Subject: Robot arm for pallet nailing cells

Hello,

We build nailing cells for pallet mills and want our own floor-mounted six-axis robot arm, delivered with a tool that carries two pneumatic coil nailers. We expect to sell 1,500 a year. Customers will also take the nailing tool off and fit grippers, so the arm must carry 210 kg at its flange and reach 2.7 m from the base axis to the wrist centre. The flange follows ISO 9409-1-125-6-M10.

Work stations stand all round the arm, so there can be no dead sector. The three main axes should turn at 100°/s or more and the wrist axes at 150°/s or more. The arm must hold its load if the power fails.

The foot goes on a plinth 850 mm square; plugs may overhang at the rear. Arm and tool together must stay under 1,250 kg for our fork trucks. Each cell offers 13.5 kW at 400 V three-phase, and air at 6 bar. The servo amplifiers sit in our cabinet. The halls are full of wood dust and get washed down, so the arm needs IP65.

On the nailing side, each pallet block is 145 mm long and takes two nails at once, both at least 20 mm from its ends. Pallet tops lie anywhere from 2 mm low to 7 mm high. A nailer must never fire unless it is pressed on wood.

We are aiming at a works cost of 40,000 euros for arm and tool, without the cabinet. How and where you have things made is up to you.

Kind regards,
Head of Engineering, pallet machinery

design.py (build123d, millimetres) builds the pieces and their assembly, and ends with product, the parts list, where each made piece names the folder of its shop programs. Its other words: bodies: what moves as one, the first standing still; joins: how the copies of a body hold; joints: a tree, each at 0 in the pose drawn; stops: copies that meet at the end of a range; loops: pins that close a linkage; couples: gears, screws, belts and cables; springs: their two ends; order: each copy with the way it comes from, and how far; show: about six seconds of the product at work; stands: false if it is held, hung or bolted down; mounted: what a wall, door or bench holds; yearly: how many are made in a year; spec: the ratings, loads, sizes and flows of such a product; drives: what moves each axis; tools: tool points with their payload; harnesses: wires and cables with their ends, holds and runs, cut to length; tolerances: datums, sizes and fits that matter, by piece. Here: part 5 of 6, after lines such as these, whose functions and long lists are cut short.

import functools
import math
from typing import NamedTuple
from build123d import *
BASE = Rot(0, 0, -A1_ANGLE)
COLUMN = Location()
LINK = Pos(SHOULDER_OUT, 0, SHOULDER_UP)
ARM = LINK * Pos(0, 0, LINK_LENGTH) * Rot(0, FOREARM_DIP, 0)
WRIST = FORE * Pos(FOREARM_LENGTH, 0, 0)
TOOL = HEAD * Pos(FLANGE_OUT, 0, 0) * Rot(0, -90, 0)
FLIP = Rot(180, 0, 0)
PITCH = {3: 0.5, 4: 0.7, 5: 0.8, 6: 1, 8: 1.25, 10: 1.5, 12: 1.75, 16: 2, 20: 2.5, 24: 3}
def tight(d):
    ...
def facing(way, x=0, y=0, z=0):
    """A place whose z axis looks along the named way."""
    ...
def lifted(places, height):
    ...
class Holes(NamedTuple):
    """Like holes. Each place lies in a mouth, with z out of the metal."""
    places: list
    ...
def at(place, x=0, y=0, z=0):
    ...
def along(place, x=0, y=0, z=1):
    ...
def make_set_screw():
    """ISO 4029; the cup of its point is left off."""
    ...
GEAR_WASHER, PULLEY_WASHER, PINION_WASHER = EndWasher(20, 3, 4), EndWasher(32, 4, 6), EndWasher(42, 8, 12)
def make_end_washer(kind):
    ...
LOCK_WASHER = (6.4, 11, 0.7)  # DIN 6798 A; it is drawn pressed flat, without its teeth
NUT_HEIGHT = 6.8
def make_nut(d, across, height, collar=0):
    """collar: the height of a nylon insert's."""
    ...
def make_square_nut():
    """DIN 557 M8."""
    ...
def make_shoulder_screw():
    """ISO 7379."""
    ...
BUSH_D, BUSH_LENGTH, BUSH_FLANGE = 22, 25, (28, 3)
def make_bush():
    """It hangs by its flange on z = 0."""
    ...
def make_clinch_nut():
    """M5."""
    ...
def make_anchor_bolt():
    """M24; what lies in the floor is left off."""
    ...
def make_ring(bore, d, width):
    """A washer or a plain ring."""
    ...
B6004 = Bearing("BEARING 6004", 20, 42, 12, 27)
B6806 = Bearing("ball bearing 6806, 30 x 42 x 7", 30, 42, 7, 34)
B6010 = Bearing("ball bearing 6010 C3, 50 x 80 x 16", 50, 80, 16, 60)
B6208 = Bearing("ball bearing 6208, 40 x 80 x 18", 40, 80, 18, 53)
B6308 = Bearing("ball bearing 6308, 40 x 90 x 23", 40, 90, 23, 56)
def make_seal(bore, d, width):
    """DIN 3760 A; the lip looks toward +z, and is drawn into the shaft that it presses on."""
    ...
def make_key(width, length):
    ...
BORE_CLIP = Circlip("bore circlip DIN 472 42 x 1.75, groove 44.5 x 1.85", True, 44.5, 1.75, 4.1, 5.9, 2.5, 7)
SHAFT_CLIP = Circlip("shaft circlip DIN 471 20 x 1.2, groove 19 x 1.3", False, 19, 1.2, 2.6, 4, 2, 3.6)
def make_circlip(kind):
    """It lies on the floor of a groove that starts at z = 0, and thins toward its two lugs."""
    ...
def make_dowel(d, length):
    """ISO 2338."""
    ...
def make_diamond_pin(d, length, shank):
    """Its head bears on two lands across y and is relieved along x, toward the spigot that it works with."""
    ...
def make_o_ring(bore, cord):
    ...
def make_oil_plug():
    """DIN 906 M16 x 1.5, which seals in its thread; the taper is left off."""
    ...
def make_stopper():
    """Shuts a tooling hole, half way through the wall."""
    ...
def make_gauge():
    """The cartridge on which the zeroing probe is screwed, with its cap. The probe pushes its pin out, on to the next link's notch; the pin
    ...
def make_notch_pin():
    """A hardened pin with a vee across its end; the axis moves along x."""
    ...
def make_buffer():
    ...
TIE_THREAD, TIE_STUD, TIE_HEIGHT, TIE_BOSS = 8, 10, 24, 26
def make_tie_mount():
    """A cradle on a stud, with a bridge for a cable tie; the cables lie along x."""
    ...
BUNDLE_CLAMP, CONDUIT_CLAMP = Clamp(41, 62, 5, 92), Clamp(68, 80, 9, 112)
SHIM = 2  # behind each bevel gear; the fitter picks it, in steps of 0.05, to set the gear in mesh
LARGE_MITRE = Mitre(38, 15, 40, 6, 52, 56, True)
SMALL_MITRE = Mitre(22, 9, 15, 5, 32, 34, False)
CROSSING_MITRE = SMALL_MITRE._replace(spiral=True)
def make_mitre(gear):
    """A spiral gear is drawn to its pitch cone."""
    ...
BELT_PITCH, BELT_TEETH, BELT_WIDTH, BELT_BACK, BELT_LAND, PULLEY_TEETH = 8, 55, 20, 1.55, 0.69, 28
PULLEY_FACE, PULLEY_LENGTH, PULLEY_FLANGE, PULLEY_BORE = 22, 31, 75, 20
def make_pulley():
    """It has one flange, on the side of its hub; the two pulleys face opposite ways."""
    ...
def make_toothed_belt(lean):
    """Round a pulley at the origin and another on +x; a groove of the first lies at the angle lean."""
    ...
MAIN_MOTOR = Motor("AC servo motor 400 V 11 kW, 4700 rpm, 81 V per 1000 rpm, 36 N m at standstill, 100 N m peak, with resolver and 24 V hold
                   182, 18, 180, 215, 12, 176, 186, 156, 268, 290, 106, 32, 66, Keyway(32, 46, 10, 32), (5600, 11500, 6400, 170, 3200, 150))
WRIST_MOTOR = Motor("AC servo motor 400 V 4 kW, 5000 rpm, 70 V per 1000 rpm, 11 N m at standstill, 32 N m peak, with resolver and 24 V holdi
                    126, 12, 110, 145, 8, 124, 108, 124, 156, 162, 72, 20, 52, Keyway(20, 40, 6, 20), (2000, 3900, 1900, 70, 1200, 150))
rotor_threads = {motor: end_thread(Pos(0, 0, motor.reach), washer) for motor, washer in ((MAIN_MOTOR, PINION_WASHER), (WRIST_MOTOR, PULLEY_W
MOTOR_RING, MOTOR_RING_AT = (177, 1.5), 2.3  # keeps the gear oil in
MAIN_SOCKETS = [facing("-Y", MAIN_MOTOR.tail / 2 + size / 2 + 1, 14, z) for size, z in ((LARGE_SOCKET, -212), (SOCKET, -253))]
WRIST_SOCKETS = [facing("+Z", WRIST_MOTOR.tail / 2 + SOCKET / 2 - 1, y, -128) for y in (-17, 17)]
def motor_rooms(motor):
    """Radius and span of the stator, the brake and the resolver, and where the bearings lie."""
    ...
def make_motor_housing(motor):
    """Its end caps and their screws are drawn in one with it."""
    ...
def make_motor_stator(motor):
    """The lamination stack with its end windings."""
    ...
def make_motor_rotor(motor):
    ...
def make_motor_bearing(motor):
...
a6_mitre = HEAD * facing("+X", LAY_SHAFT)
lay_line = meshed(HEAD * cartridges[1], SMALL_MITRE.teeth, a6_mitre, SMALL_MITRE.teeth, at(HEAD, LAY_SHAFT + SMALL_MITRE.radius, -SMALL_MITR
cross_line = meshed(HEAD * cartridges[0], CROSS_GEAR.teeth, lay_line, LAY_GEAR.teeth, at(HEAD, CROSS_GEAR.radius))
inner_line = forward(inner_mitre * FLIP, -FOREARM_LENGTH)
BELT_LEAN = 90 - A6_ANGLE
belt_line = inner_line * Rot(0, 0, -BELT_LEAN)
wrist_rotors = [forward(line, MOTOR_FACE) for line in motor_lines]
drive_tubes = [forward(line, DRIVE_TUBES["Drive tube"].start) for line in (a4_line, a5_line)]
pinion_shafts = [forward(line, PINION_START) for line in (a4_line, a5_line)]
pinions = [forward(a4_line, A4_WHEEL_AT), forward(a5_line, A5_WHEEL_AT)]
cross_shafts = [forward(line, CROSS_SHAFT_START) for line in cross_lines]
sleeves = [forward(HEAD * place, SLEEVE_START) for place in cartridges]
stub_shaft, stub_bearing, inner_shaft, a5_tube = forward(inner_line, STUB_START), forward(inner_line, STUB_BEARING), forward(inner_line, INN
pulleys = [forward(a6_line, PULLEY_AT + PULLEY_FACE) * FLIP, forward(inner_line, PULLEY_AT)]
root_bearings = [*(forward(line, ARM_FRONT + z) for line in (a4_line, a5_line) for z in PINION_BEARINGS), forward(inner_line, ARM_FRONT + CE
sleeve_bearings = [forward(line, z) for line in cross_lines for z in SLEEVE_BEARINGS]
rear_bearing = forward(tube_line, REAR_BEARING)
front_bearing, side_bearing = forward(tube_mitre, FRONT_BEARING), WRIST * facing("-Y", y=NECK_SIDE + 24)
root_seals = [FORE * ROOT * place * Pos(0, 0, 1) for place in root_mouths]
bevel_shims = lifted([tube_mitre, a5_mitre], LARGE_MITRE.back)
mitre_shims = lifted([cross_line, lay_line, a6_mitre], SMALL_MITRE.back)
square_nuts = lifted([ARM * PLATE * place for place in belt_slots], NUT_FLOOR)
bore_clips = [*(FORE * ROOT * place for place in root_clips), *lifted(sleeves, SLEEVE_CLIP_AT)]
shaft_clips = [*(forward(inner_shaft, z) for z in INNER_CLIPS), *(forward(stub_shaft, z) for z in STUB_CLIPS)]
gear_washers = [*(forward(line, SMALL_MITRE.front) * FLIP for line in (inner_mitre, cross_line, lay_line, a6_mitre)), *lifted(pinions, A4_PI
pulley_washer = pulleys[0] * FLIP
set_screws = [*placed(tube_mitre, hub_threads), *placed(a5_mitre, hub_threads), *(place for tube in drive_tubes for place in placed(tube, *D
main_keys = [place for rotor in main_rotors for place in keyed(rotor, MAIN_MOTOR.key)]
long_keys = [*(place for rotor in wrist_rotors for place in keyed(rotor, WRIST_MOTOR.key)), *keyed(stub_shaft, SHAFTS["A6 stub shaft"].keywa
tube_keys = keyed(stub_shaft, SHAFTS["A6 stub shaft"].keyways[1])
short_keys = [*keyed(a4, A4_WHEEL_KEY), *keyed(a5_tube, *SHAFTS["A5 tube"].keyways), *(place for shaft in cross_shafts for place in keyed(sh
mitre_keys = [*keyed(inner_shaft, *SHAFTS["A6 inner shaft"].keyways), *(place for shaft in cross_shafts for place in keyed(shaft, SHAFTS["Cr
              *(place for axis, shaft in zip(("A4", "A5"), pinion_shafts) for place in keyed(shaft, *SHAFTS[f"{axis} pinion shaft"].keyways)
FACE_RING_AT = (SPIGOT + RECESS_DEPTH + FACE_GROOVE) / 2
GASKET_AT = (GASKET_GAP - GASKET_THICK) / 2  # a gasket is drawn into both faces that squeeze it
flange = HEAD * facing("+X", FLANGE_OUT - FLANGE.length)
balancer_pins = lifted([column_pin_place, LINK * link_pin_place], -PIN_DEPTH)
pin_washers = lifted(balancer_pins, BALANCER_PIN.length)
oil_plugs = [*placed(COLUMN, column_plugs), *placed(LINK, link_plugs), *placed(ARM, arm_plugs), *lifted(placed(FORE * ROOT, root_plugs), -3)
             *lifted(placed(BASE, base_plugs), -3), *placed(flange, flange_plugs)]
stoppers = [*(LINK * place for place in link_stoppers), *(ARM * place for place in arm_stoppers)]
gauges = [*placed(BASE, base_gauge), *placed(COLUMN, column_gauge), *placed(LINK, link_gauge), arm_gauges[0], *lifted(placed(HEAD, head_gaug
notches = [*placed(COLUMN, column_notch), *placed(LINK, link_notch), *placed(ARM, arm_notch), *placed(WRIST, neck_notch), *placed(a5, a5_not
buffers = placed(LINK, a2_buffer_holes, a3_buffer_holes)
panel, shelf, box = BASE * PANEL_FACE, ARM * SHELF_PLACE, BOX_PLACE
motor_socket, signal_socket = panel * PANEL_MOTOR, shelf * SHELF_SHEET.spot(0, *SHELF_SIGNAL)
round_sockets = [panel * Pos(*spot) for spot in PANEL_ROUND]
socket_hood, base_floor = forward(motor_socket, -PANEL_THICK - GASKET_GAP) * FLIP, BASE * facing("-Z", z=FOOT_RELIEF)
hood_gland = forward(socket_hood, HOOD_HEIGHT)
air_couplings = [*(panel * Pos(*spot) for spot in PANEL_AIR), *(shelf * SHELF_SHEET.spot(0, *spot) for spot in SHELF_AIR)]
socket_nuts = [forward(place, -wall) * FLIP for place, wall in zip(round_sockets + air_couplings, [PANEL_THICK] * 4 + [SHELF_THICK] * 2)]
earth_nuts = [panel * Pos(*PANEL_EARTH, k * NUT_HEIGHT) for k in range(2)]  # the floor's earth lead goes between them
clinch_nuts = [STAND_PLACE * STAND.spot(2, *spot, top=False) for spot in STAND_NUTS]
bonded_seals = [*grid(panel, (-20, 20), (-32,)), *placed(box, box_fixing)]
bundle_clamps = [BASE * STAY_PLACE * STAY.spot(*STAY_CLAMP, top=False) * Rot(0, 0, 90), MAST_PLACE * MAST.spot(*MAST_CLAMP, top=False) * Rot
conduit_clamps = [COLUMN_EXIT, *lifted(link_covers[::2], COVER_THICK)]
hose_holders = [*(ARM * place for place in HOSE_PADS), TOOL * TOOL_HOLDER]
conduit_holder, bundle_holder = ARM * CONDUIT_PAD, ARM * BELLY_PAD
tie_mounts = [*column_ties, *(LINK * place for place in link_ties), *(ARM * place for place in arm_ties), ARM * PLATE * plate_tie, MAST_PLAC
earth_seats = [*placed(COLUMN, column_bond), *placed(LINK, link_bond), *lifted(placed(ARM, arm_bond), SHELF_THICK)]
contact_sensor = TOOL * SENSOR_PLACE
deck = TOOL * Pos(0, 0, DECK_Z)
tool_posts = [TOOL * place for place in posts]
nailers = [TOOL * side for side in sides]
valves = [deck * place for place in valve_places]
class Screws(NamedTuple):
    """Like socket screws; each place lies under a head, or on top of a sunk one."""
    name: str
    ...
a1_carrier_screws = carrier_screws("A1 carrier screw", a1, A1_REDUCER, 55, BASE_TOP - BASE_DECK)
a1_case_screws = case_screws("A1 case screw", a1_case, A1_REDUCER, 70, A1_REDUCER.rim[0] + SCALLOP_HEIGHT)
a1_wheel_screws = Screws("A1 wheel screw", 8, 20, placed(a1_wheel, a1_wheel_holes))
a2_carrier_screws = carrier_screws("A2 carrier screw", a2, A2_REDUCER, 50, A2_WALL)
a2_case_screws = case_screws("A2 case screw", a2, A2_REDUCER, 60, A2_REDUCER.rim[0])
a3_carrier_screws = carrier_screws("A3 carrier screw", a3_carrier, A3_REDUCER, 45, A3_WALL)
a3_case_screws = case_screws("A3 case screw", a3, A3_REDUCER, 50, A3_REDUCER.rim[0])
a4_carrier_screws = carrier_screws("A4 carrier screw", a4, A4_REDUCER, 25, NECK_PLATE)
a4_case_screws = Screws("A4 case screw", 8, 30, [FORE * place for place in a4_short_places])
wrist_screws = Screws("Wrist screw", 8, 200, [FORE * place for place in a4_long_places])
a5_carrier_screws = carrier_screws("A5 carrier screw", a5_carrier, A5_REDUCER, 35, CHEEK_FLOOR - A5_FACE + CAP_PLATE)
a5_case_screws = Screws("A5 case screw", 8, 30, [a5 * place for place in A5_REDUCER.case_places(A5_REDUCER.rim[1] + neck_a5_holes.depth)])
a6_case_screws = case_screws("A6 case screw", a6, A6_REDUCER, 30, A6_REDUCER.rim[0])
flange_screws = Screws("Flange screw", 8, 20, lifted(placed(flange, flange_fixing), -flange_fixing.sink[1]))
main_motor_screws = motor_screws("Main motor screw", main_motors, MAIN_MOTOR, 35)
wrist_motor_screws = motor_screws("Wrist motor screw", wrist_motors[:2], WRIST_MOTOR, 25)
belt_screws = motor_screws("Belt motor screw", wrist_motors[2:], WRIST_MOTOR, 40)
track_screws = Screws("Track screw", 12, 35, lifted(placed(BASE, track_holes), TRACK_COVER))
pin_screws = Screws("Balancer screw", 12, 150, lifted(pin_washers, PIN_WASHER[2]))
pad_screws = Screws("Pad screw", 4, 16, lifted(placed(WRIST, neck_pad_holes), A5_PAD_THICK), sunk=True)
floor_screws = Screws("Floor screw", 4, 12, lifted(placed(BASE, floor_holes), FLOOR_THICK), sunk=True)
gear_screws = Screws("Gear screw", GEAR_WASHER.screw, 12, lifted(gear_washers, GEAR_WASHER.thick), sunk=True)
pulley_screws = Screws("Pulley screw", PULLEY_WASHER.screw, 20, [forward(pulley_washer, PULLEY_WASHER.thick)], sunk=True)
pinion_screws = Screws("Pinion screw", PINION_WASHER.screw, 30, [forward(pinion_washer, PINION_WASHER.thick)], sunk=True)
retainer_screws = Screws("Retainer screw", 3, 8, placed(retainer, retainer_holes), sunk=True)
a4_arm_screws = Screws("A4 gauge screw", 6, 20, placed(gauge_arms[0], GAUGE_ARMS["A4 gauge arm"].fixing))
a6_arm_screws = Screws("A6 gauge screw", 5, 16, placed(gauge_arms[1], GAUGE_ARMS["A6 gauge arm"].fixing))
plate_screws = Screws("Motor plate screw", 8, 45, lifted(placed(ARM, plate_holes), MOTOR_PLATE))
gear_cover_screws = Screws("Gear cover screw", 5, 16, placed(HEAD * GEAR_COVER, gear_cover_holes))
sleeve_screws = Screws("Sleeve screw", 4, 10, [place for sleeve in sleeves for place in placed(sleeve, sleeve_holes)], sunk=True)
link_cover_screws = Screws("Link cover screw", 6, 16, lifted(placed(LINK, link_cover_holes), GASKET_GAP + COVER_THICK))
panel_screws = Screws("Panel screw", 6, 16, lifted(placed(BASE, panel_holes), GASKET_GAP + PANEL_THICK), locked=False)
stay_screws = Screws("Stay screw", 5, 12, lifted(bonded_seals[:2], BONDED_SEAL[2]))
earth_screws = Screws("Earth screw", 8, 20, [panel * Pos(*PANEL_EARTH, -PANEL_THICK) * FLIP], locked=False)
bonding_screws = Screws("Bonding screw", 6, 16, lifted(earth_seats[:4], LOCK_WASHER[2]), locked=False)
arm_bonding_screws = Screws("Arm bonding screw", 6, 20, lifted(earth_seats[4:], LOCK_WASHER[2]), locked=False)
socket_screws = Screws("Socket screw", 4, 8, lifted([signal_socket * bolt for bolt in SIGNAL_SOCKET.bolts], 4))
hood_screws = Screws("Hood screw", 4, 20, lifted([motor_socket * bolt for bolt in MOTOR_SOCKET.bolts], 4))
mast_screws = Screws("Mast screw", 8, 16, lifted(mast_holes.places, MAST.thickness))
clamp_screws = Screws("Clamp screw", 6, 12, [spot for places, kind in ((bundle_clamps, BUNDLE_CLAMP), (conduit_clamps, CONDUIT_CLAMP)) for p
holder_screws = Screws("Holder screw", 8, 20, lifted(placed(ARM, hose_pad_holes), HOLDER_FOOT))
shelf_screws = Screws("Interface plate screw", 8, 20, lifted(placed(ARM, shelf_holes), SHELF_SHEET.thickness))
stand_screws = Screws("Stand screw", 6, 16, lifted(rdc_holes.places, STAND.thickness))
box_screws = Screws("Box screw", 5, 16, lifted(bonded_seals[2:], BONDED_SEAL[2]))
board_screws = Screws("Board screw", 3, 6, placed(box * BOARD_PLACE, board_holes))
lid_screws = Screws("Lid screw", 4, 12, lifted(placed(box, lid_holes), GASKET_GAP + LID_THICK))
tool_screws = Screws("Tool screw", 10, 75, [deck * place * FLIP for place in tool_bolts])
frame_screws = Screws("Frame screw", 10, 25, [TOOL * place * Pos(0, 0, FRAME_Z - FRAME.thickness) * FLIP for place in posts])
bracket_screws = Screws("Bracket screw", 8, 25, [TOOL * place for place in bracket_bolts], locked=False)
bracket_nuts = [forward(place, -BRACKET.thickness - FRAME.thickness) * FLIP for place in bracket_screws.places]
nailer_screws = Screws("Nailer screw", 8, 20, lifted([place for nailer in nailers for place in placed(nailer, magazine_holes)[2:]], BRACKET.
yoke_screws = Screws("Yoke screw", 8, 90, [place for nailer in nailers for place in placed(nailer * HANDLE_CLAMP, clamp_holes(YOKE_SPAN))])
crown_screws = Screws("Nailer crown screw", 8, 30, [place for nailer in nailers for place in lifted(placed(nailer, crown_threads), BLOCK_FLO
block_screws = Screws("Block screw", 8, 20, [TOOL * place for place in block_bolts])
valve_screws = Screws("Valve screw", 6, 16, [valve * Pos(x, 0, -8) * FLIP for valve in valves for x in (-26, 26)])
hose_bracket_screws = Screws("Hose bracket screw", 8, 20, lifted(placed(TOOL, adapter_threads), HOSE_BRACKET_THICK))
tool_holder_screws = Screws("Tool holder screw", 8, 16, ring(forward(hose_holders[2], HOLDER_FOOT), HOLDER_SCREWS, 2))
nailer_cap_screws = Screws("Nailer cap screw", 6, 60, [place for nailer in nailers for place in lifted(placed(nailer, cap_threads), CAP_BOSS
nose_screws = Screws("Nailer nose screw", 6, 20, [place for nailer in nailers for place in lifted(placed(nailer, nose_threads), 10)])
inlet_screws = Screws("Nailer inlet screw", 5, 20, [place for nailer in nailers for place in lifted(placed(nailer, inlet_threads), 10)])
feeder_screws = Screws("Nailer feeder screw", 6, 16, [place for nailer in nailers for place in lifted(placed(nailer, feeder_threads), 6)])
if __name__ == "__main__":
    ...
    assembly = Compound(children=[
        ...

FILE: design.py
        forward(a2, A2_REDUCER.o_ring[1]) * make_o_ring(A2_REDUCER.o_ring[0], CORD),  # A2 O-ring-1
        forward(a2, FACE_RING_AT) * make_o_ring(*A2_REDUCER.face_ring),  # A2 face O-ring-1
        a3 * make_reducer_case(A3_REDUCER),  # A3 reducer case-1
        a3_carrier * make_reducer_carrier(A3_REDUCER),  # A3 reducer carrier-1
        *[a3_carrier * place * make_reducer_disc(A3_REDUCER) for place in reducer_discs(A3_REDUCER)],  # A3 cycloid disc
        *[a3_carrier * place * make_reducer_crank(A3_REDUCER) for place in reducer_cranks(A3_REDUCER)],  # A3 crankshaft
        forward(a3_carrier, A3_REDUCER.layers[0] + 1) * make_reducer_bearing(A3_REDUCER, rear=False),  # A3 front main bearing-1
        forward(a3_carrier, A3_REDUCER.layers[2]) * make_reducer_bearing(A3_REDUCER, rear=True),  # A3 rear main bearing-1
        forward(a3, A3_REDUCER.case[0]) * make_reducer_seal(A3_REDUCER),  # A3 output seal-1
        a3_input * make_reducer_input(A3_REDUCER),  # A3 input gear-1
        forward(a3, A3_REDUCER.o_ring[1]) * make_o_ring(A3_REDUCER.o_ring[0], CORD),  # A3 O-ring-1
        forward(a3_carrier, FACE_RING_AT) * make_o_ring(*A3_REDUCER.face_ring),  # A3 face O-ring-1
        a4 * make_reducer_case(A4_REDUCER),  # A4 reducer case-1
        a4 * make_reducer_carrier(A4_REDUCER),  # A4 reducer carrier-1
        *[a4 * place * make_reducer_disc(A4_REDUCER) for place in reducer_discs(A4_REDUCER)],  # A4 cycloid disc
        *[a4 * place * make_reducer_crank(A4_REDUCER) for place in reducer_cranks(A4_REDUCER)],  # A4 crankshaft
        forward(a4, A4_REDUCER.layers[0] + 1) * make_reducer_bearing(A4_REDUCER, rear=False),  # A4 front main bearing-1
        forward(a4, A4_REDUCER.layers[2]) * make_reducer_bearing(A4_REDUCER, rear=True),  # A4 rear main bearing-1
        forward(a4, A4_REDUCER.case[0]) * make_reducer_seal(A4_REDUCER),  # A4 output seal-1
        a4 * make_reducer_input(A4_REDUCER),  # A4 input gear-1
        forward(a4, A4_REDUCER.o_ring[1]) * make_o_ring(A4_REDUCER.o_ring[0], CORD),  # A4 O-ring-1
        forward(a4, FACE_RING_AT) * make_o_ring(*A4_REDUCER.face_ring),  # A4 face O-ring-1
        a5 * make_reducer_case(A5_REDUCER),  # A5 reducer case-1
        a5_carrier * make_reducer_carrier(A5_REDUCER),  # A5 reducer carrier-1
        *[a5_carrier * place * make_reducer_disc(A5_REDUCER) for place in reducer_discs(A5_REDUCER)],  # A5 cycloid disc
        *[a5_carrier * place * make_reducer_crank(A5_REDUCER) for place in reducer_cranks(A5_REDUCER)],  # A5 crankshaft
        forward(a5_carrier, A5_REDUCER.layers[0] + 1) * make_reducer_bearing(A5_REDUCER, rear=False),  # A5 front main bearing-1
        forward(a5_carrier, A5_REDUCER.layers[2]) * make_reducer_bearing(A5_REDUCER, rear=True),  # A5 rear main bearing-1
        forward(a5, A5_REDUCER.case[0]) * make_reducer_seal(A5_REDUCER),  # A5 output seal-1
        a5 * make_reducer_input(A5_REDUCER),  # A5 input gear-1
        forward(a5, A5_REDUCER.o_ring[1]) * make_o_ring(A5_REDUCER.o_ring[0], CORD),  # A5 O-ring-1
        forward(a5_carrier, FACE_RING_AT) * make_o_ring(*A5_REDUCER.face_ring),  # A5 face O-ring-1
        a6 * make_reducer_case(A6_REDUCER),  # A6 reducer case-1
        a6 * make_reducer_carrier(A6_REDUCER),  # A6 reducer carrier-1
        *[a6 * place * make_reducer_disc(A6_REDUCER) for place in reducer_discs(A6_REDUCER)],  # A6 cycloid disc
        *[a6 * place * make_reducer_crank(A6_REDUCER) for place in reducer_cranks(A6_REDUCER)],  # A6 crankshaft
        forward(a6, A6_REDUCER.layers[0] + 1) * make_reducer_bearing(A6_REDUCER, rear=False),  # A6 front main bearing-1
        forward(a6, A6_REDUCER.layers[2]) * make_reducer_bearing(A6_REDUCER, rear=True),  # A6 rear main bearing-1
        forward(a6, A6_REDUCER.case[0]) * make_reducer_seal(A6_REDUCER),  # A6 output seal-1
        a6 * make_reducer_input(A6_REDUCER),  # A6 input gear-1
        forward(a6, A6_REDUCER.o_ring[1]) * make_o_ring(A6_REDUCER.o_ring[0], CORD),  # A6 O-ring-1
        forward(a6, FACE_RING_AT) * make_o_ring(*A6_REDUCER.face_ring),  # A6 face O-ring-1
        *[place * make_motor_housing(MAIN_MOTOR) for place in main_motors],  # Main motor housing
        *[place * make_motor_stator(MAIN_MOTOR) for place in main_motors],  # Main motor stator
        *[place * make_motor_rotor(MAIN_MOTOR) for place in main_rotors],  # Main motor rotor
        *[forward(place, z) * make_motor_bearing(MAIN_MOTOR) for place in main_motors for z in motor_rooms(MAIN_MOTOR)[3]],  # Main motor bearing
        *[place * make_motor_brake(MAIN_MOTOR) for place in main_motors],  # Main motor brake
        *[place * make_motor_resolver(MAIN_MOTOR) for place in main_motors],  # Main motor resolver
        *[forward(place, MOTOR_RING_AT) * make_o_ring(*MOTOR_RING) for place in main_motors],  # Motor O-ring
        *[place * make_motor_housing(WRIST_MOTOR) for place in wrist_motors],  # Wrist motor housing
        *[place * make_motor_stator(WRIST_MOTOR) for place in wrist_motors],  # Wrist motor stator
        *[place * make_motor_rotor(WRIST_MOTOR) for place in wrist_rotors],  # Wrist motor rotor
        *[forward(place, z) * make_motor_bearing(WRIST_MOTOR) for place in wrist_motors for z in motor_rooms(WRIST_MOTOR)[3]],  # Wrist motor bearing
        *[place * make_motor_brake(WRIST_MOTOR) for place in wrist_motors],  # Wrist motor brake
        *[place * make_motor_resolver(WRIST_MOTOR) for place in wrist_motors],  # Wrist motor resolver
        a1_pinion * make_a1_pinion(),  # A1 pinion-1
        a1_wheel * make_a1_wheel(),  # A1 wheel-1
        forward(a4_wheel_line, A4_WHEEL_AT) * make_a4_wheel(),  # A4 wheel-1
        forward(tube_line, A5_WHEEL_AT) * make_a5_wheel(),  # A5 wheel-1
        pinions[0] * make_a4_pinion(),  # A4 pinion-1
        pinions[1] * make_a5_pinion(),  # A5 pinion-1
        *[place * make_pulley() for place in pulleys],  # A6 pulley
        forward(belt_line, PULLEY_AT + (PULLEY_FACE - BELT_WIDTH) / 2) * make_toothed_belt(BELT_LEAN),  # Toothed belt-1
        forward(cross_line, SPUR_AT) * make_cross_gear(),  # Cross gear-1
        forward(lay_line, SPUR_AT) * make_lay_gear(),  # Lay gear-1
        *[place * make_mitre(LARGE_MITRE) for place in (tube_mitre, a5_mitre)],  # A5 bevel gear

        *[place * make_mitre(CROSSING_MITRE) for place in (inner_mitre, cross_line)],  # A6 bevel gear
        *[place * make_mitre(SMALL_MITRE) for place in (lay_line, a6_mitre)],  # Mitre gear
        pinion_shafts[0] * make_a4_pinion_shaft(),  # A4 pinion shaft-1
        pinion_shafts[1] * make_a5_pinion_shaft(),  # A5 pinion shaft-1
        *[place * make_drive_tube() for place in drive_tubes],  # Drive tube
        forward(inner_line, DRIVE_TUBES["A6 drive tube"].start) * make_a6_drive_tube(),  # A6 drive tube-1
        stub_shaft * make_a6_stub_shaft(),  # A6 stub shaft-1
        inner_shaft * make_a6_inner_shaft(),  # A6 inner shaft-1
        a5_tube * make_a5_tube(),  # A5 tube-1
        *[place * make_cross_shaft() for place in cross_shafts],  # Cross shaft
        *[place * make_bearing_sleeve() for place in sleeves],  # Bearing sleeve
        *[place * make_o_ring(*SLEEVE_RING) for place in lifted(sleeves, SLEEVE_RING_AT)],  # Sleeve O-ring
        *[place * make_circlip(BORE_CLIP) for place in bore_clips],  # Bore circlip
        *[place * make_circlip(SHAFT_CLIP) for place in shaft_clips],  # Shaft circlip
        *[place * make_end_washer(GEAR_WASHER) for place in gear_washers],  # Gear washer
        pulley_washer * make_end_washer(PULLEY_WASHER),  # Pulley washer-1
        pinion_washer * make_end_washer(PINION_WASHER),  # Pinion washer-1
        *[place * make_set_screw() for place in set_screws],  # Set screw
        *[forward(inner_shaft, z) * make_ring(20.1, 28, SHIM) for z in INNER_SHIMS],  # Shaft shim
        *[place * make_ring(LARGE_MITRE.bore + 0.1, 50, SHIM) for place in bevel_shims],  # Bevel shim
        *[place * make_ring(SMALL_MITRE.bore + 0.1, 21, SHIM) for place in mitre_shims],  # Mitre shim
        forward(stub_bearing, B6004.width) * make_ring(SPACER_RING[0] + 0.1, *SPACER_RING[1:]),  # Pulley shim-1
        forward(rear_bearing, -BEARING_SHIM[2]) * make_ring(*BEARING_SHIM),  # Bearing shim-1
        *[place * B6004.inner() for place in (*root_bearings, *sleeve_bearings, stub_bearing)],  # Shaft bearing inner ring
        *[place * B6004.outer() for place in (*root_bearings, *sleeve_bearings, stub_bearing)],  # Shaft bearing outer ring
        rear_bearing * B6308.inner(),  # Rear tube bearing inner ring-1
        rear_bearing * B6308.outer(),  # Rear tube bearing outer ring-1
        front_bearing * B6208.inner(),  # Front tube bearing inner ring-1
        front_bearing * B6208.outer(),  # Front tube bearing outer ring-1
        side_bearing * B6010.inner(),  # Side bearing inner ring-1
        side_bearing * B6010.outer(),  # Side bearing outer ring-1
        a5_tube * B6806.inner(),  # Wheel bearing inner ring-1
        a5_tube * B6806.outer(),  # Wheel bearing outer ring-1
        forward(a5_tube, TUBE_LENGTH - NEEDLES[2]) * make_ring(NEEDLES[0] + 0.04, *NEEDLES[1:]),  # Needle bearing-1
        Pos(0, 0, COLUMN_DECK - 2) * FLIP * make_seal(TUBE_D, TUBE_SEAL, 12),  # Tube seal-1
        *[place * make_seal(*ROOT_SEAL) for place in root_seals],  # Shaft seal
        WRIST * facing("+Y", y=NECK_SIDE) * make_seal(SLEEVE_D, B6010.d, 7),  # Side seal-1
        *[place * make_key(10, 32) for place in main_keys],  # Motor key
        *[place * make_key(6, 20) for place in long_keys],  # Shaft key
        *[place * make_key(5, 20) for place in tube_keys],  # Tube key
        *[place * make_key(6, 14) for place in short_keys],  # Wheel key
        *[place * make_key(5, 12) for place in mitre_keys],  # Mitre key
        *[forward(place, -11) * make_dowel(8, 28) for place in placed(ARM, plate_dowels)],  # Plate dowel
        forward(ARM * WRIST_DOWEL, -DOWEL_DEPTH) * make_diamond_pin(8, 2 * DOWEL_DEPTH, DOWEL_DEPTH),  # Wrist dowel-1
        forward(flange * flange_pin_hole.places[0], -9) * make_dowel(10, 20),  # Tool dowel-1
        *[place * make_oil_plug() for place in oil_plugs],  # Oil plug
        *[place * make_stopper() for place in stoppers],  # Hole stopper
        *[place * make_gauge() for place in gauges],  # Gauge cartridge
        *[place * make_notch_pin() for place in notches],  # Notch pin
        *[place * make_buffer() for place in buffers],  # Stop buffer
        *[place * make_balancer_pin() for place in balancer_pins],  # Balancer pin
        *[forward(place, PIN_DEPTH) * make_ring(*PIN_SPACER) for place in balancer_pins],  # Balancer spacer
        *[place * make_pin_washer() for place in pin_washers],  # Pin washer
        BALANCER * make_balancer_barrel(),  # Balancer barrel-1
        BALANCER * make_balancer_rod(),  # Balancer rod-1
        *[BALANCER * place * make_accumulator() for place in accumulator_places],  # Balancer accumulator
        *[BASE * place * make_ring(*ANCHOR_WASHER) for place in anchors],  # Anchor washer
        *[BASE * place * make_anchor_bolt() for place in lifted(anchors, ANCHOR_WASHER[2])],  # Anchor bolt
        forward(BASE * PANEL, GASKET_AT) * make_panel_gasket(),  # Panel gasket-1
        forward(panel, -PANEL_THICK) * make_connector_panel(),  # Connector panel-1
        BASE * STAY_PLACE * make_cable_stay(),  # Cable stay-1
        motor_socket * make_socket(MOTOR_SOCKET),  # Motor socket-1
        forward(socket_hood, GASKET_AT - GASKET_GAP) * make_hood_gasket(),  # Hood gasket-1
        socket_hood * make_socket_hood(),  # Socket hood-1
        hood_gland * make_hood_gland(),  # Hood gland-1
        round_sockets[0] * make_round_socket(23),  # Data socket-1
        round_sockets[1] * make_round_socket(12),  # Valve socket-1
        *[place * make_air_coupling() for place in air_couplings],  # Air coupling
        *[place * make_nut(SOCKET_THREAD, *SOCKET_NUT) for place in socket_nuts],  # Panel nut
        *[place * make_nut(8, 13, NUT_HEIGHT) for place in earth_nuts],  # Earth nut
        *[place * make_nut(8, 13, NUT_HEIGHT, 2.4) for place in bracket_nuts],  # Bracket nut
        *[place * make_clinch_nut() for place in clinch_nuts],  # Clinch nut
        *[place * make_square_nut() for place in square_nuts],  # Square nut
        *[place * make_ring(*BONDED_SEAL) for place in bonded_seals],  # Bonded seal
        *[place * make_ring(*LOCK_WASHER) for place in earth_seats],  # Lock washer
        *[place * make_tie_mount() for place in tie_mounts],  # Tie mount
        MAST_PLACE * make_cable_mast(),  # Cable mast-1
        *[place * make_clamp(BUNDLE_CLAMP) for place in bundle_clamps],  # Bundle clamp
        *[place * make_clamp(CONDUIT_CLAMP) for place in conduit_clamps],  # Conduit clamp
        conduit_holder * make_holder(CONDUIT_D, CONDUIT_SCREWS),  # Conduit holder-1
        bundle_holder * make_holder(BRANCH_D),  # Bundle holder-1
        *[place * make_holder(HOSE_D) for place in hose_holders],  # Hose holder
        STAND_PLACE * make_box_stand(),  # Box stand-1
        box * make_resolver_box(),  # Resolver box-1
        forward(box, BOX_HEIGHT + GASKET_AT) * make_lid_gasket(),  # Lid gasket-1
        forward(box, BOX_HEIGHT + GASKET_GAP) * make_box_lid(),  # Box lid-1
        box * BOARD_PLACE * make_resolver_board(),  # Resolver board-1
        *[place * make_spacer() for place in placed(box, spacer_holes)],  # Board spacer
        *[place * make_gland() for place in placed(box, gland_holes)],  # Cable gland
        shelf * make_interface_plate(),  # Interface plate-1
        signal_socket * make_socket(SIGNAL_SOCKET),  # Signal socket-1
        signal_socket * make_signal_hood(),  # Signal plug-1
        TOOL * make_tool_adapter(),  # Tool adapter-1
        deck * make_tool_deck(),  # Tool deck-1
        *[place * make_tool_post() for place in lifted(tool_posts, FRAME_Z)],  # Tool post
        *[place * make_bush() for place in lifted(tool_posts, BUSH_FLOOR)],  # Guide bush
        *[place * make_shoulder_screw() for place in lifted(tool_posts, BUSH_FLOOR + BUSH_FLANGE[1])],  # Guide screw
        *[place * make_tool_spring() for place in lifted(tool_posts, DECK_Z - SPRING_LENGTH)],  # Tool spring
        *[place * make_ring(*STROKE_BUFFER) for place in lifted(tool_posts, POST_TOP)],  # Stroke buffer
        contact_sensor * make_contact_sensor(),  # Contact sensor-1
        contact_sensor * make_nut(SENSOR_THREAD, *SENSOR_NUT),  # Sensor nut-1
        TOOL * FRAME_PLACE * make_tool_frame(),  # Tool frame-1
        TOOL * HOSE_BRACKET_PLACE * make_hose_bracket(),  # Hose bracket-1
        *[place * make_valve() for place in valves],  # Firing valve
        *[place * BRACKET_PLACE * make_nailer_bracket() for place in nailers],  # Nailer bracket
        *[place * BLOCK_PLACE * make_nailer_block() for place in nailers],  # Nailer block
        *[place * HANDLE_CLAMP * make_handle_saddle() for place in nailers],  # Handle saddle
        *[place * HANDLE_CLAMP * make_handle_yoke() for place in nailers],  # Handle yoke
        *[place * make_nailer_body() for place in nailers],  # Nailer body
        *[place * make_nailer_cap() for place in nailers],  # Nailer cap
        *[place * make_nailer_inlet() for place in nailers],  # Nailer inlet
        *[place * make_nailer_nose() for place in nailers],  # Nailer nose
        *[place * make_nailer_magazine() for place in nailers],  # Nailer magazine
        *[place * make_nail_coil() for place in nailers],  # Nail coil
        *[place * a1_carrier_screws.part for place in a1_carrier_screws.places],  # A1 carrier screw
        *[place * a1_case_screws.part for place in a1_case_screws.places],  # A1 case screw
        *[place * a1_wheel_screws.part for place in a1_wheel_screws.places],  # A1 wheel screw
        *[place * a2_carrier_screws.part for place in a2_carrier_screws.places],  # A2 carrier screw
        *[place * a2_case_screws.part for place in a2_case_screws.places],  # A2 case screw
        *[place * a3_carrier_screws.part for place in a3_carrier_screws.places],  # A3 carrier screw
        *[place * a3_case_screws.part for place in a3_case_screws.places],  # A3 case screw
        *[place * a4_carrier_screws.part for place in a4_carrier_screws.places],  # A4 carrier screw
        *[place * a4_case_screws.part for place in a4_case_screws.places],  # A4 case screw
        *[place * wrist_screws.part for place in wrist_screws.places],  # Wrist screw
        *[place * a5_carrier_screws.part for place in a5_carrier_screws.places],  # A5 carrier screw
        *[place * a5_case_screws.part for place in a5_case_screws.places],  # A5 case screw
        *[place * a6_case_screws.part for place in a6_case_screws.places],  # A6 case screw
        *[place * flange_screws.part for place in flange_screws.places],  # Flange screw
        *[place * main_motor_screws.part for place in main_motor_screws.places],  # Main motor screw
        *[place * wrist_motor_screws.part for place in wrist_motor_screws.places],  # Wrist motor screw
        *[place * belt_screws.part for place in belt_screws.places],  # Belt motor screw
        *[place * track_screws.part for place in track_screws.places],  # Track screw
        *[place * pin_screws.part for place in pin_screws.places],  # Balancer screw
        *[place * pad_screws.part for place in pad_screws.places],  # Pad screw
        *[place * floor_screws.part for place in floor_screws.places],  # Floor screw
        *[place * gear_screws.part for place in gear_screws.places],  # Gear screw
        *[place * pulley_screws.part for place in pulley_screws.places],  # Pulley screw
        *[place * pinion_screws.part for place in pinion_screws.places],  # Pinion screw
        *[place * retainer_screws.part for place in retainer_screws.places],  # Retainer screw
        *[place * a4_arm_screws.part for place in a4_arm_screws.places],  # A4 gauge screw
        *[place * a6_arm_screws.part for place in a6_arm_screws.places],  # A6 gauge screw
        *[place * plate_screws.part for place in plate_screws.places],  # Motor plate screw
        *[place * gear_cover_screws.part for place in gear_cover_screws.places],  # Gear cover screw
        *[place * sleeve_screws.part for place in sleeve_screws.places],  # Sleeve screw
        *[place * link_cover_screws.part for place in link_cover_screws.places],  # Link cover screw
        *[place * panel_screws.part for place in panel_screws.places],  # Panel screw
        *[place * stay_screws.part for place in stay_screws.places],  # Stay screw
        *[place * earth_screws.part for place in earth_screws.places],  # Earth screw
        *[place * bonding_screws.part for place in bonding_screws.places],  # Bonding screw
        *[place * arm_bonding_screws.part for place in arm_bonding_screws.places],  # Arm bonding screw
        *[place * hood_screws.part for place in hood_screws.places],  # Hood screw
        *[place * socket_screws.part for place in socket_screws.places],  # Socket screw
        *[place * mast_screws.part for place in mast_screws.places],  # Mast screw
        *[place * clamp_screws.part for place in clamp_screws.places],  # Clamp screw
        *[place * holder_screws.part for place in holder_screws.places],  # Holder screw
        *[place * shelf_screws.part for place in shelf_screws.places],  # Interface plate screw
        *[place * stand_screws.part for place in stand_screws.places],  # Stand screw
        *[place * box_screws.part for place in box_screws.places],  # Box screw
        *[place * board_screws.part for place in board_screws.places],  # Board screw
        *[place * lid_screws.part for place in lid_screws.places],  # Lid screw
        *[place * tool_screws.part for place in tool_screws.places],  # Tool screw
        *[place * frame_screws.part for place in frame_screws.places],  # Frame screw
        *[place * bracket_screws.part for place in bracket_screws.places],  # Bracket screw
        *[place * nailer_screws.part for place in nailer_screws.places],  # Nailer screw
        *[place * yoke_screws.part for place in yoke_screws.places],  # Yoke screw
        *[place * crown_screws.part for place in crown_screws.places],  # Nailer crown screw
        *[place * block_screws.part for place in block_screws.places],  # Block screw
        *[place * valve_screws.part for place in valve_screws.places],  # Valve screw
        *[place * hose_bracket_screws.part for place in hose_bracket_screws.places],  # Hose bracket screw
        *[place * tool_holder_screws.part for place in tool_holder_screws.places],  # Tool holder screw
        *[place * nailer_cap_screws.part for place in nailer_cap_screws.places],  # Nailer cap screw
        *[place * nose_screws.part for place in nose_screws.places],  # Nailer nose screw
        *[place * inlet_screws.part for place in inlet_screws.places],  # Nailer inlet screw
        *[place * feeder_screws.part for place in feeder_screws.places],  # Nailer feeder screw
    ])


# ---------------------------------------------------------------- wiring
# Supplies, all from the control cabinet, which is left out:
#   400 V three-phase from one servo channel a motor: motor socket to A1, A2, A3 (18, 22 and 17 A hold their rated torques, 75 A peak) and A4, A5, A6 (8 A, 28 A peak); the cabinet fuses them, and its stop circuit cuts them
#   24 V brake release, 1.2 A a main motor and 0.7 A a wrist motor, on two more cores of each motor cable; without it the brakes close
#   24 V, 0.3 A and the RS-485 bus: the M23 socket to J1 of the resolver board, whose J2 to J7 excite and read the resolvers and winding sensors of A1 to A6
#   24 V valve signals, 0.2 A each: the M12 socket, which no other plug fits, to the interface plate, and on through the tool hose; air at 6 bar goes the same way
#   24 V, 0.1 A and two safe outputs of the contact sensor, by the same way: they work the cabinet's safety relay, which breaks both poles of both valves unless the noses are pressed on wood
#   Earth: from the panel's stud to the column, the link arm and the forearm; each lug has a screw and a serrated washer of its own, on a bare flat face; the base is bonded by the panel's screws, whose seats stay bare
#   Screens: every cable has one, bonded all round in the shells of its plugs and in the glands of the resolver box
# The set is of torsion cable, and lies in a loop round A1 on the floor of the base. It is clamped with A1 and A3 in the middle of their ranges, and the conduit turns freely in its clamps.
AXES = ["A1", "A2", "A3", "A4", "A5", "A6"]
MOTOR_COPIES = [f"{size} motor housing-{k}" for size in ("Main", "Wrist") for k in (1, 2, 3)]
motor_sockets = [[motor * mouth for mouth in MAIN_SOCKETS] for motor in main_motors] + [[motor * mouth for mouth in WRIST_SOCKETS] for motor in wrist_motors]
SIGNAL_COLOURS = ["white", "brown", "green", "yellow", "grey", "pink", "blue", "red"]
VALVE_NETS = ["FIRE1", "FIRE1_0V", "FIRE2", "FIRE2_0V"]
SENSOR_NETS = ["TRIP_24V", "TRIP_B", "TRIP_0V", "TRIP_A"]  # as on pins 1 to 4 of the sensor
AIR_HOSE = {"kind": "blue PU hose 10x6.5", "d": 10}


def end(on, by, place, **more):
    return {"on": on, "by": by, "at": at(place), "out": along(place), "row": along(place, 0, 1, 0), **more}


def hold(by, place):
    return {"by": by, "at": at(place), "along": along(place)}


def tie(k, across):
    """Cables of that thickness, on a tie mount."""
    return {"tie": f"Tie mount-{k}", "at": at(tie_mounts[k - 1], z=TIE_HEIGHT + across / 2), "along": along(tie_mounts[k - 1], 1, 0, 0)}


def way(frame, *points):
    return [at(frame, *point) for point in points]


MOTOR_LEADS = [*((6, 14, amps, 1.2) for amps in (18, 22, 17)), *[(1.5, 10, 8, 0.7)] * 3]  # section, diameter, amps of a phase and of the brake


def motor_cable(k):
    """The cores lie as in the M23 power insert: 1 U, 2 V, the leading earth contact, 4 and 5 brake, 6 W. The M40 insert's U, V, earth, +, - and W are counted likewise."""
    axis, (section, d, amps, brake) = AXES[k], MOTOR_LEADS[k]
    cores = [("U", "black", amps), ("V", "brown", amps), ("PE", "green-yellow", 0), ("BRAKE", "red 0.75 mm2", brake), ("BRAKE_0V", "blue 0.75 mm2", brake), ("W", "grey", amps)]
    return {"kind": f"6x{section} screened torsion robot cable", "d": d, "from": "X30", "to": f"{axis} power",
            "cores": [[net if net == "PE" else f"{axis}_{net}", str(6 * k + pin), str(pin), colour, load] for pin, (net, colour, load) in enumerate(cores, 1)]}


def signal_cable(first, last, nets, amps):
    return {"kind": "8x0.14 screened torsion robot cable", "d": SIGNAL_CABLE, "from": first, "to": last,
            "cores": [[net, str(pin), str(pin), colour, amps] for pin, (net, colour) in enumerate(zip(nets, SIGNAL_COLOURS), 1) if net]}


def valve_cable(first, last, nets, pins, far_pins):
    return {"kind": f"{len(nets)}x0.34 screened torsion robot cable", "d": 5 if len(nets) <= 4 else 6.5, "from": first, "to": last,
            "cores": [[net, str(pin), str(far), colour, 0.2] for net, pin, far, colour in zip(nets, pins, far_pins, SIGNAL_COLOURS)]}


glands = placed(box, gland_holes)

EARTHS = ["base earth", "column earth in", "column earth out", "link earth in", "link earth out", "arm earth"]
CABLE_SET = {
    "name": "Cable set", "after": "Panel gasket-1",
    "ends": {
        "X30": end("Connector panel-1", "heavy-duty 36", motor_socket * facing("-Z", z=-14), drawn="Motor socket-1", fitted_in_place=True, amps=40, mm2=6),
        **{name: end("Connector panel-1", kind, place * facing("-Z", z=-10), drawn=copy, fitted_in_place=True, keyed="by its size")
           for name, kind, copy, place in zip(("X31", "X32"), ("M23 12", "M12 8"), ("Data socket-1", "Valve socket-1"), round_sockets)},
        **{f"air {k}": end(f"Air coupling-{k}", "fitting", place * facing("-Z", z=-26)) for k, place in enumerate(air_couplings, 1)},
        "X33": end("Interface plate-1", "heavy-duty 10", signal_socket * facing("-Z", z=-14), drawn="Signal socket-1", fitted_in_place=True),
        "base earth": end("Earth screw-1", "ring M8", earth_screws.places[0] * facing("+Y"), row=along(earth_screws.places[0])),
        **{name: end(copy, "ring M6", place * Rot(0, 0, turned) * facing("+X"), row=along(place))
           for name, copy, place, turned in zip(EARTHS[1:], [*(f"Bonding screw-{k}" for k in range(1, 5)), "Arm bonding screw-1"], bonding_screws.places + arm_bonding_screws.places, (180, 180, 90, 90, 90))},
        **{f"{axis} power": end(copy, "M40 6" if "Main" in copy else "M23 6", mouths[0], keyed="marked with its axis") for axis, copy, mouths in zip(AXES, MOTOR_COPIES, motor_sockets)},
        **{f"{axis} resolver": end(copy, "M17 8", mouths[1], keyed="marked with its axis") for axis, copy, mouths in zip(AXES, MOTOR_COPIES, motor_sockets)},
        **{f"J{k}": {"board": "Resolver board-1", "ref": f"J{k}", "fitted_in_place": True, "keyed": "each lies behind its own gland"} for k in range(1, BOARD_SOCKETS + 1)},
    },
    "holds": {
        "stay": hold("Bundle clamp-1", forward(bundle_clamps[0], 8)), "mast": hold("Bundle clamp-2", forward(bundle_clamps[1], 8)),
        **{name: hold(f"Conduit clamp-{k}", forward(place, 8)) for k, (name, place) in enumerate(zip(("column", "hub", "head"), conduit_clamps), 1)},
        "side": hold("Conduit holder-1", conduit_holder * holder_eye(CONDUIT_D)), "belly": hold("Bundle holder-1", bundle_holder * holder_eye(BRANCH_D)),
        **{f"gland {k}": hold(f"Cable gland-{k}", forward(place, 12)) for k, place in enumerate(glands, 1)},
        "hood": hold("Hood gland-1", forward(hood_gland, 16)),
        **{name: tie(k, across) for k, (name, across) in enumerate((("tub", 42), ("wall", 14), ("shell", 20), ("waist", 36), ("neck", 36), ("plate", 36), ("elbow", 30), ("rear", 24), ("ear", 14), ("fan", 18)), 1)},
    },
    "runs": [
        ["X30", 77.5, "hood"], {"via": ["hood", 140, "stay"], "cover": "ties"},
        *([name, length, "stay"] for name, length in (("X31", 252), ("X32", 245), ("air 1", 255), ("air 2", 275))),
        ["base earth", 290, *way(BASE, (-372, -96, 96), (-290, -64, 92)), "stay"],
        ["stay", 1500, *way(BASE, (-100, -24, 84), (-10, -100, 44), (100, -110, 32), (170, -10, 32), (120, 110, 36), (10, 120, 60), (-30, 50, 120), (0, 0, 220), (0, 0, 450)), "mast"],
        {"via": ["mast", 444, (-3, -20, 830), (-3, 30, 853), (-3, 85, 830), (10, 145, 740), "tub"], "cover": "ties"},
        {"via": ["tub", 270, (20, 180, 540), (6, 250, 478), "column"], "cover": "ties"},
        ["tub", 260, (20, 185, 540), (-10, 260, 520), "wall", 310, (-180, 288, 506), (-234, 294, 570), (-180, 274, 638), "A1 power"],
        {"via": ["tub", 305, (34, 122, 710), (34, 76, 776), (10, 36, 794), "fan"], "cover": "ties"}, ["fan", 470, (-110, 60, 790), (-190, 200, 750), (-170, 260, 684), "A1 resolver"],
        *(["fan", 170 + 20 * k, at(place, z=90), f"gland {k}", 72, f"J{k}"] for k, place in enumerate(glands, 1)),
        ["tub", 400, (30, 140, 530), (46, 60, 500), (54, -16, 500), (100, -50, 508), "shell"],
        ["shell", 295, (246, -80, 496), (250, -180, 496), "A2 power"], ["shell", 315, (230, -110, 500), (240, -230, 530), "A2 resolver"],
        {"via": ["column", 765, (4, 425, 462), (95, 525, 490), (245, 540, 580), (332, 465, 650), "hub"], "cover": "conduit 52"},
        {"via": ["hub", 420, *way(LINK, (0, 290, 22), (0, 254, 120)), "waist", 505, "neck", 390, *way(LINK, (0, 266, 1050), (0, 296, 1132)), "head"], "cover": "ties"},
        *(["neck", length, *way(LINK, (x, 256, 1010)), name] for name, x, length in zip(EARTHS[3:5], (-24, 24), (320, 370))), *(["tub", 240, (10, y - 40, 680), (-10, y, 640), name] for name, y in zip(EARTHS[1:3], (230, 262))),
        # to keep the bundle's bend radius with A3 folded back
        {"via": ["head", 1360, *way(ARM, (14, 490, 8), (110, 620, 70), (280, 630, 190), (420, 480, 300), (445, 290, 320), (440, 180, 220)), "side"], "cover": "conduit 52"},
        ["side", 168, *way(ARM, (440, 160, 44)), "plate"],
        *(["plate", length, *way(ARM, (446, 30, -84), (x + 10, -50, -166), (x, -160, -156)), name] for name, x, length in (("air 3", 272, 515), ("air 4", 342, 460), ("X33", 456, 435))),
        ["plate", 370, *way(ARM, (440, 30, -74), (380, -86, -84), (310, -106, -66)), "arm earth"],
        {"via": ["plate", 197, *way(ARM, (424, 50, -62), (376, 46, -86)), "belly", 150, "elbow"], "cover": "ties"},
        ["elbow", 330, *way(ARM, (110, -30, -160), (120, -100, -200), (150, -150, -130)), "A3 power"], ["elbow", 345, *way(ARM, (110, -50, -160), (130, -170, -110)), "A3 resolver"],
        {"via": ["elbow", 375, *way(ARM, (60, -16, -150), (-60, -34, -120)), "rear"], "cover": "ties"},
        *(["rear", length, *way(ARM, (-236, y, -50), (-232, y, 30)), f"A4 {name}"] for name, y, length in (("power", -93, 300), ("resolver", -64, 250))),
        ["rear", 275, *way(ARM, (-240, 0, -110), (-246, 76, -130)), "ear"],
        *(["ear", length, *way(ARM, (-240, 170, z - 110), (-226, 176, z - 40)), f"A5 {name}"] for name, z, length in (("power", 134, 285), ("resolver", 168, 295))),
        *(["rear", length, *way(ARM, (-230, -76, -60), (-226, -70, z - 10)), f"A6 {name}"] for name, z, length in (("power", 39, 275), ("resolver", 5, 225))),
    ],
    "wires": [["PE", f"{a}.1", f"{b}.1", "10 mm2 green-yellow flex"] for a, b in zip(EARTHS[::2], EARTHS[1::2])],
    "cables": [*(motor_cable(k) for k in range(6)), signal_cable("X31", "J1", ["+24V", "GND", "BUS_A", "BUS_B"], 0.3),
               *(signal_cable(f"J{k + 1}", f"{axis} resolver", [*(f"EXC_{pole}{(k + 2) // 3}" for pole in "PN"), f"SIN{k}", "VMID", f"COS{k}", "VMID", f"TEMP{k}", "GND"], 0.05) for k, axis in enumerate(AXES, 1)),
               valve_cable("X32", "X33", VALVE_NETS + SENSOR_NETS, range(1, 9), range(1, 9)), *({**AIR_HOSE, "from": f"air {k}", "to": f"air {k + 2}"} for k in (1, 2))],
}
TOOL_HOSE = {
    "name": "Tool hose",
    "ends": {"X33": end("Signal socket-1", "heavy-duty 10", forward(signal_socket, 106), drawn="Signal plug-1"),
             **{f"air {k}": end(f"Air coupling-{k + 2}", "fitting", forward(air_couplings[k + 1], 76)) for k in (1, 2)},
             **{f"nailer {k}": end(f"Nailer inlet-{k}", "fitting", forward(place * AIR_INLET, 18)) for k, place in enumerate(nailers, 1)},
             **{f"valve {k}": end(f"Firing valve-{k}", "M8 3", place * VALVE_COIL, keyed="marked with its nailer") for k, place in enumerate(valves, 1)},
             "trip": end("Contact sensor-1", "M12 4", forward(contact_sensor, SENSOR_LENGTH - SENSOR_DEPTH))},
    "holds": {**{name: hold(f"Hose holder-{k}", place * holder_eye(HOSE_D)) for k, (name, place) in enumerate(zip(("top", "side", "tool"), hose_holders), 1)},
              "deck": hold("tape", deck * facing("+Y", 24, 0, -3)) | {"on": "Tool deck-1"}},
    "runs": [
        ["air 1", 370, *way(ARM, (260, -186, 70), (210, -210, 80), (190, -200, 20), (236, -166, 30)), "side"],
        ["air 2", 300, *way(ARM, (326, -190, 66), (280, -230, 70), (240, -200, 40)), "side"],
        ["X33", 345, *way(ARM, (430, -196, 100), (370, -220, 80), (300, -200, 40)), "side"],
        {"via": ["side", 381, *way(ARM, (268, -156, 210), (310, -120, 284), (380, -62, 298), (446, -22, 282)), "top"], "cover": "conduit 32"},
        # this free length bears about half a turn of A4 and A6 together; with this tool on, the controller keeps the wrist inside that, though the ranges are the bare robot's
        {"via": ["top", 1450, *way(COLUMN, (1010, 130, 1650), (1280, 170, 1530), (1540, 140, 1420), (1663, 111, 1217), (1620, 118, 1040)), "tool"], "cover": "conduit 32"},
        ["tool", 795, *way(TOOL, (60, 130, -90), (150, -60, -170), (130, -290, -200), (10, -330, -250)), "nailer 1"], ["tool", 455, *way(TOOL, (40, 170, -110), (10, 290, -160), (-4, 340, -240)), "nailer 2"],
        ["tool", 205, *way(TOOL, (26, 116, -96), (20, 70, -84)), "deck", 340, *way(TOOL, (24, -100, -76), (22, -210, -92), (-8, -260, -98)), "valve 1"], ["tool", 415, *way(TOOL, (70, 150, -106), (200, 130, -120), (280, 70, -104)), "valve 2"],
        ["tool", 305, *way(TOOL, (24, 140, -96), (-24, 220, -70), (-58, 226, -26)), "trip"],
    ],
    "cables": [*({**AIR_HOSE, "from": f"air {k}", "to": f"nailer {k}"} for k in (1, 2)), valve_cable("X33", "trip", SENSOR_NETS, range(5, 9), range(1, 5)),
               *(valve_cable("X33", f"valve {k}", VALVE_NETS[2 * k - 2:2 * k], (2 * k - 1, 2 * k), (4, 3)) for k in (1, 2))],  # an M8 valve socket has its coil on 4 and 3
}
PILOT_WAYS = [[(-30, -60, -94), (-90, 0, -136), (-176, -10, -200), (-140, -36, -310)], [(-60, -126, -170), (-170, -96, -196), (-150, -46, -300)],
              [(100, 30, -104), (110, 16, -160), (180, 16, -200), (140, 36, -316)], [(186, 56, -220), (150, 46, -300)]]
PILOT_LENGTHS = [485, 408, 433, 292]
PILOT_HOSES = [{"name": f"Pilot hose {2 * k + j + 1}", "runs": [["valve", PILOT_LENGTHS[2 * k + j], *way(TOOL, *PILOT_WAYS[2 * k + j]), "nailer"]], "cables": [{"kind": "black PU hose 6x4", "d": 6, "from": "valve", "to": "nailer"}],
                "ends": {"valve": end(f"Firing valve-{k + 1}", "fitting", valves[k] * VALVE_PORTS[j]), "nailer": end(f"Nailer body-{k + 1}", "fitting", nailers[k] * PILOT_PORTS[j])}} for k in (0, 1) for j in (0, 1)]
HARNESSES = [CABLE_SET, TOOL_HOSE, *PILOT_HOSES]

# ---------------------------------------------------------------- the product
def some(name, *numbers):
    return [f"{name}-{k}" for k in numbers]


def every(name, count):
    return some(name, *range(1, count + 1))


def one(*names):
    return [f"{name}-1" for name in names]


def heads(*screws):
    return [copy for kind in screws for copy in every(kind.name, len(kind.places))]


def tapped(*tables):
    return [{"male": False, "d": holes.d, "pitch": holes.lead, "from": at(place), "to": at(place, z=-holes.depth)} for holes in tables for place in holes.places]


def stud(d, length, pitch=0):
    return [{"male": True, "d": d, "pitch": pitch or PITCH[d], "from": [0, 0, 0], "to": [0, 0, -length]}]


def made(name, material, finish):
    return {name: {"folder": name.lower().replace(" ", "_"), "material": material, "finish": finish}}


def bought(name, sold_as, material="alloy steel 42CrMo4", finish="steel", **more):
    return {name: {"bought": sold_as, "material": material, "finish": finish, **more}}


BLACK, IRON, ALLOY, PLATE_ALLOY, STEEL, GEAR_STEEL, SHAFT_STEEL = "#1d2026 paint", "ductile iron", "aluminium A356", "aluminium 6061-T6", "mild steel S235", "case-hardening steel 16MnCr5", "alloy steel 42CrMo4"
REDUCERS = {"A1": A1_REDUCER, "A2": A2_REDUCER, "A3": A3_REDUCER, "A4": A4_REDUCER, "A5": A5_REDUCER, "A6": A6_REDUCER}
MOTORS = {"Main": MAIN_MOTOR, "Wrist": WRIST_MOTOR}
SCREWS = [kind for kind in list(globals().values()) if isinstance(kind, Screws)]
BALANCER_NAME = "hydropneumatic balancer cylinder 63/35 x 210, 180 bar at full stroke, with bearings in its eyes and two nitrogen accumulators"
BALANCER_PULL = 39000
NAILER_NAME = "pneumatic coil nailer for pallets, nails 50 to 90, 5 to 8 bar, with remote firing and a large magazine"


def o_ring(name, bore, cord):
    return {name: {"bought": f"ORING {bore}x{cord}"}}


def reducer_pieces(axis, unit):
    threads = {"reducer carrier": tapped(unit.carrier_holes)}
    if unit is A5_REDUCER:
        threads["reducer case"] = tapped(Holes(unit.case_places(unit.rim[1]), unit.case_bolts[2], 18, "tap"))
    if unit is A1_REDUCER:
        threads["input gear"] = tapped(A1_WHEEL_FLANGE)
    if unit is A6_REDUCER:
        threads["input gear"] = tapped(A6_INPUT_END)
    pieces = {f"{axis} {name}": {"bought": unit.name, "material": SHAFT_STEEL, "finish": BLACK if "reducer" in name else "steel", "threads": threads.get(name, [])}
              for name in ("reducer case", "reducer carrier", "cycloid disc", "crankshaft", "front main bearing", "rear main bearing", "input gear")}
    for name, grams in zip(("reducer case", "reducer carrier"), unit.grams):
        pieces[f"{axis} {name}"]["grams"] = grams
    return pieces | bought(f"{axis} output seal", unit.name, "rubber FKM", "black rubber") | o_ring(f"{axis} O-ring", unit.o_ring[0], CORD) | o_ring(f"{axis} face O-ring", *unit.face_ring)


def motor_pieces(size, motor):
    kinds = [("housing", PLATE_ALLOY, BLACK), ("stator", "electrical steel M270-35A", "copper"), ("rotor", SHAFT_STEEL, "steel"), ("bearing", "bearing steel 100Cr6", "steel"),
             ("brake", STEEL, "zinc steel"), ("resolver", "electrical steel M270-35A", "copper")]
    pieces = {f"{size} motor {name}": {"bought": motor.name, "material": material, "finish": finish, "grams": grams} for (name, material, finish), grams in zip(kinds, motor.grams)}
    pieces[f"{size} motor rotor"]["threads"] = tapped(rotor_threads[motor])
    return pieces


def press_bore(shaft, key):
    """How a hub is ordered."""
    return f"bore finished to {shaft - tight(shaft):g} +0/-0.01 for a press fit, keyway {key}"


def slip_bore(shaft, key):
    return f"bore {shaft:g} G6 for a slip fit, keyway {key}"


def spur_gear(gear):
    return f"spur gear m{gear.module:g} z{gear.teeth}, {gear.width} wide, case-hardened, flanks ground to DIN 3962 grade 5"


def bearing_pieces(name, bearing):
    return bought(f"{name} inner ring", bearing.name, "bearing steel 100Cr6") | bought(f"{name} outer ring", bearing.name, "bearing steel 100Cr6")


PIECES = [
    *(made(name, IRON, BLACK) for name in ("Base", "Rotating column", "Link arm", "Wrist body", "Swing frame")), *(made(name, ALLOY, BLACK) for name in ("Forearm", "Wrist root")),
    *(made(name, PLATE_ALLOY, BLACK) for name in ("Motor plate", "Gear cover", "Link cover", "Resolver box")), made("Socket hood", PLATE_ALLOY, "aluminium"),
    made("Box lid", "aluminium 5052-H32", BLACK), made("Base floor", "aluminium 5052-H32", "aluminium"),
    *(made(name, GEAR_STEEL, "steel") for name in ("A4 pinion shaft", "A5 pinion shaft")),
    *(made(name, SHAFT_STEEL, "steel") for name in (*DRIVE_TUBES, "A6 stub shaft", "A6 inner shaft", "A5 tube", "Cross shaft", "Bearing sleeve", "Balancer pin", "Tool flange")),
    made("Cable tube", "steel C45", "steel"), made("A5 cap", "steel C45", BLACK), *(made(name, STEEL, BLACK) for name in ("Connector panel", "Cable stay", "Cable mast", "Box stand", "Interface plate", "Track cover")),
    made("Trailing stop", SHAFT_STEEL, "blackened steel"), made("Tool post", "steel C45", "blackened steel"), *(made(name, STEEL, "blackened steel") for name in (*GAUGE_ARMS, "Pin washer", "Bearing retainer")),
    made("Tool spring", "spring steel", "blackened steel"),
    *(made(name, "rubber NBR", "black rubber") for name in ("Panel gasket", "Lid gasket", "Gear gasket", "Cover gasket", "Hood gasket")), made("Resolver board", "FR4", "green plastic"),
    *(made(name, PLATE_ALLOY, "aluminium") for name in ("Tool adapter", "Tool deck", "Nailer block")), made("Hose bracket", STEEL, "zinc steel"),
    made("Tool frame", STEEL, "#3a4149 paint"), *(made(name, STEEL, "#8e1f1c paint") for name in ("Nailer bracket", "Handle saddle", "Handle yoke")),
    *(reducer_pieces(*item) for item in REDUCERS.items()), *(motor_pieces(*item) for item in MOTORS.items()),
    *({kind.name: {"bought": kind.sold_as, "finish": "blackened steel"}} for kind in SCREWS),
    bearing_pieces("Shaft bearing", B6004), bearing_pieces("Rear tube bearing", B6308), bearing_pieces("Front tube bearing", B6208), bearing_pieces("Side bearing", B6010), bearing_pieces("Wheel bearing", B6806),
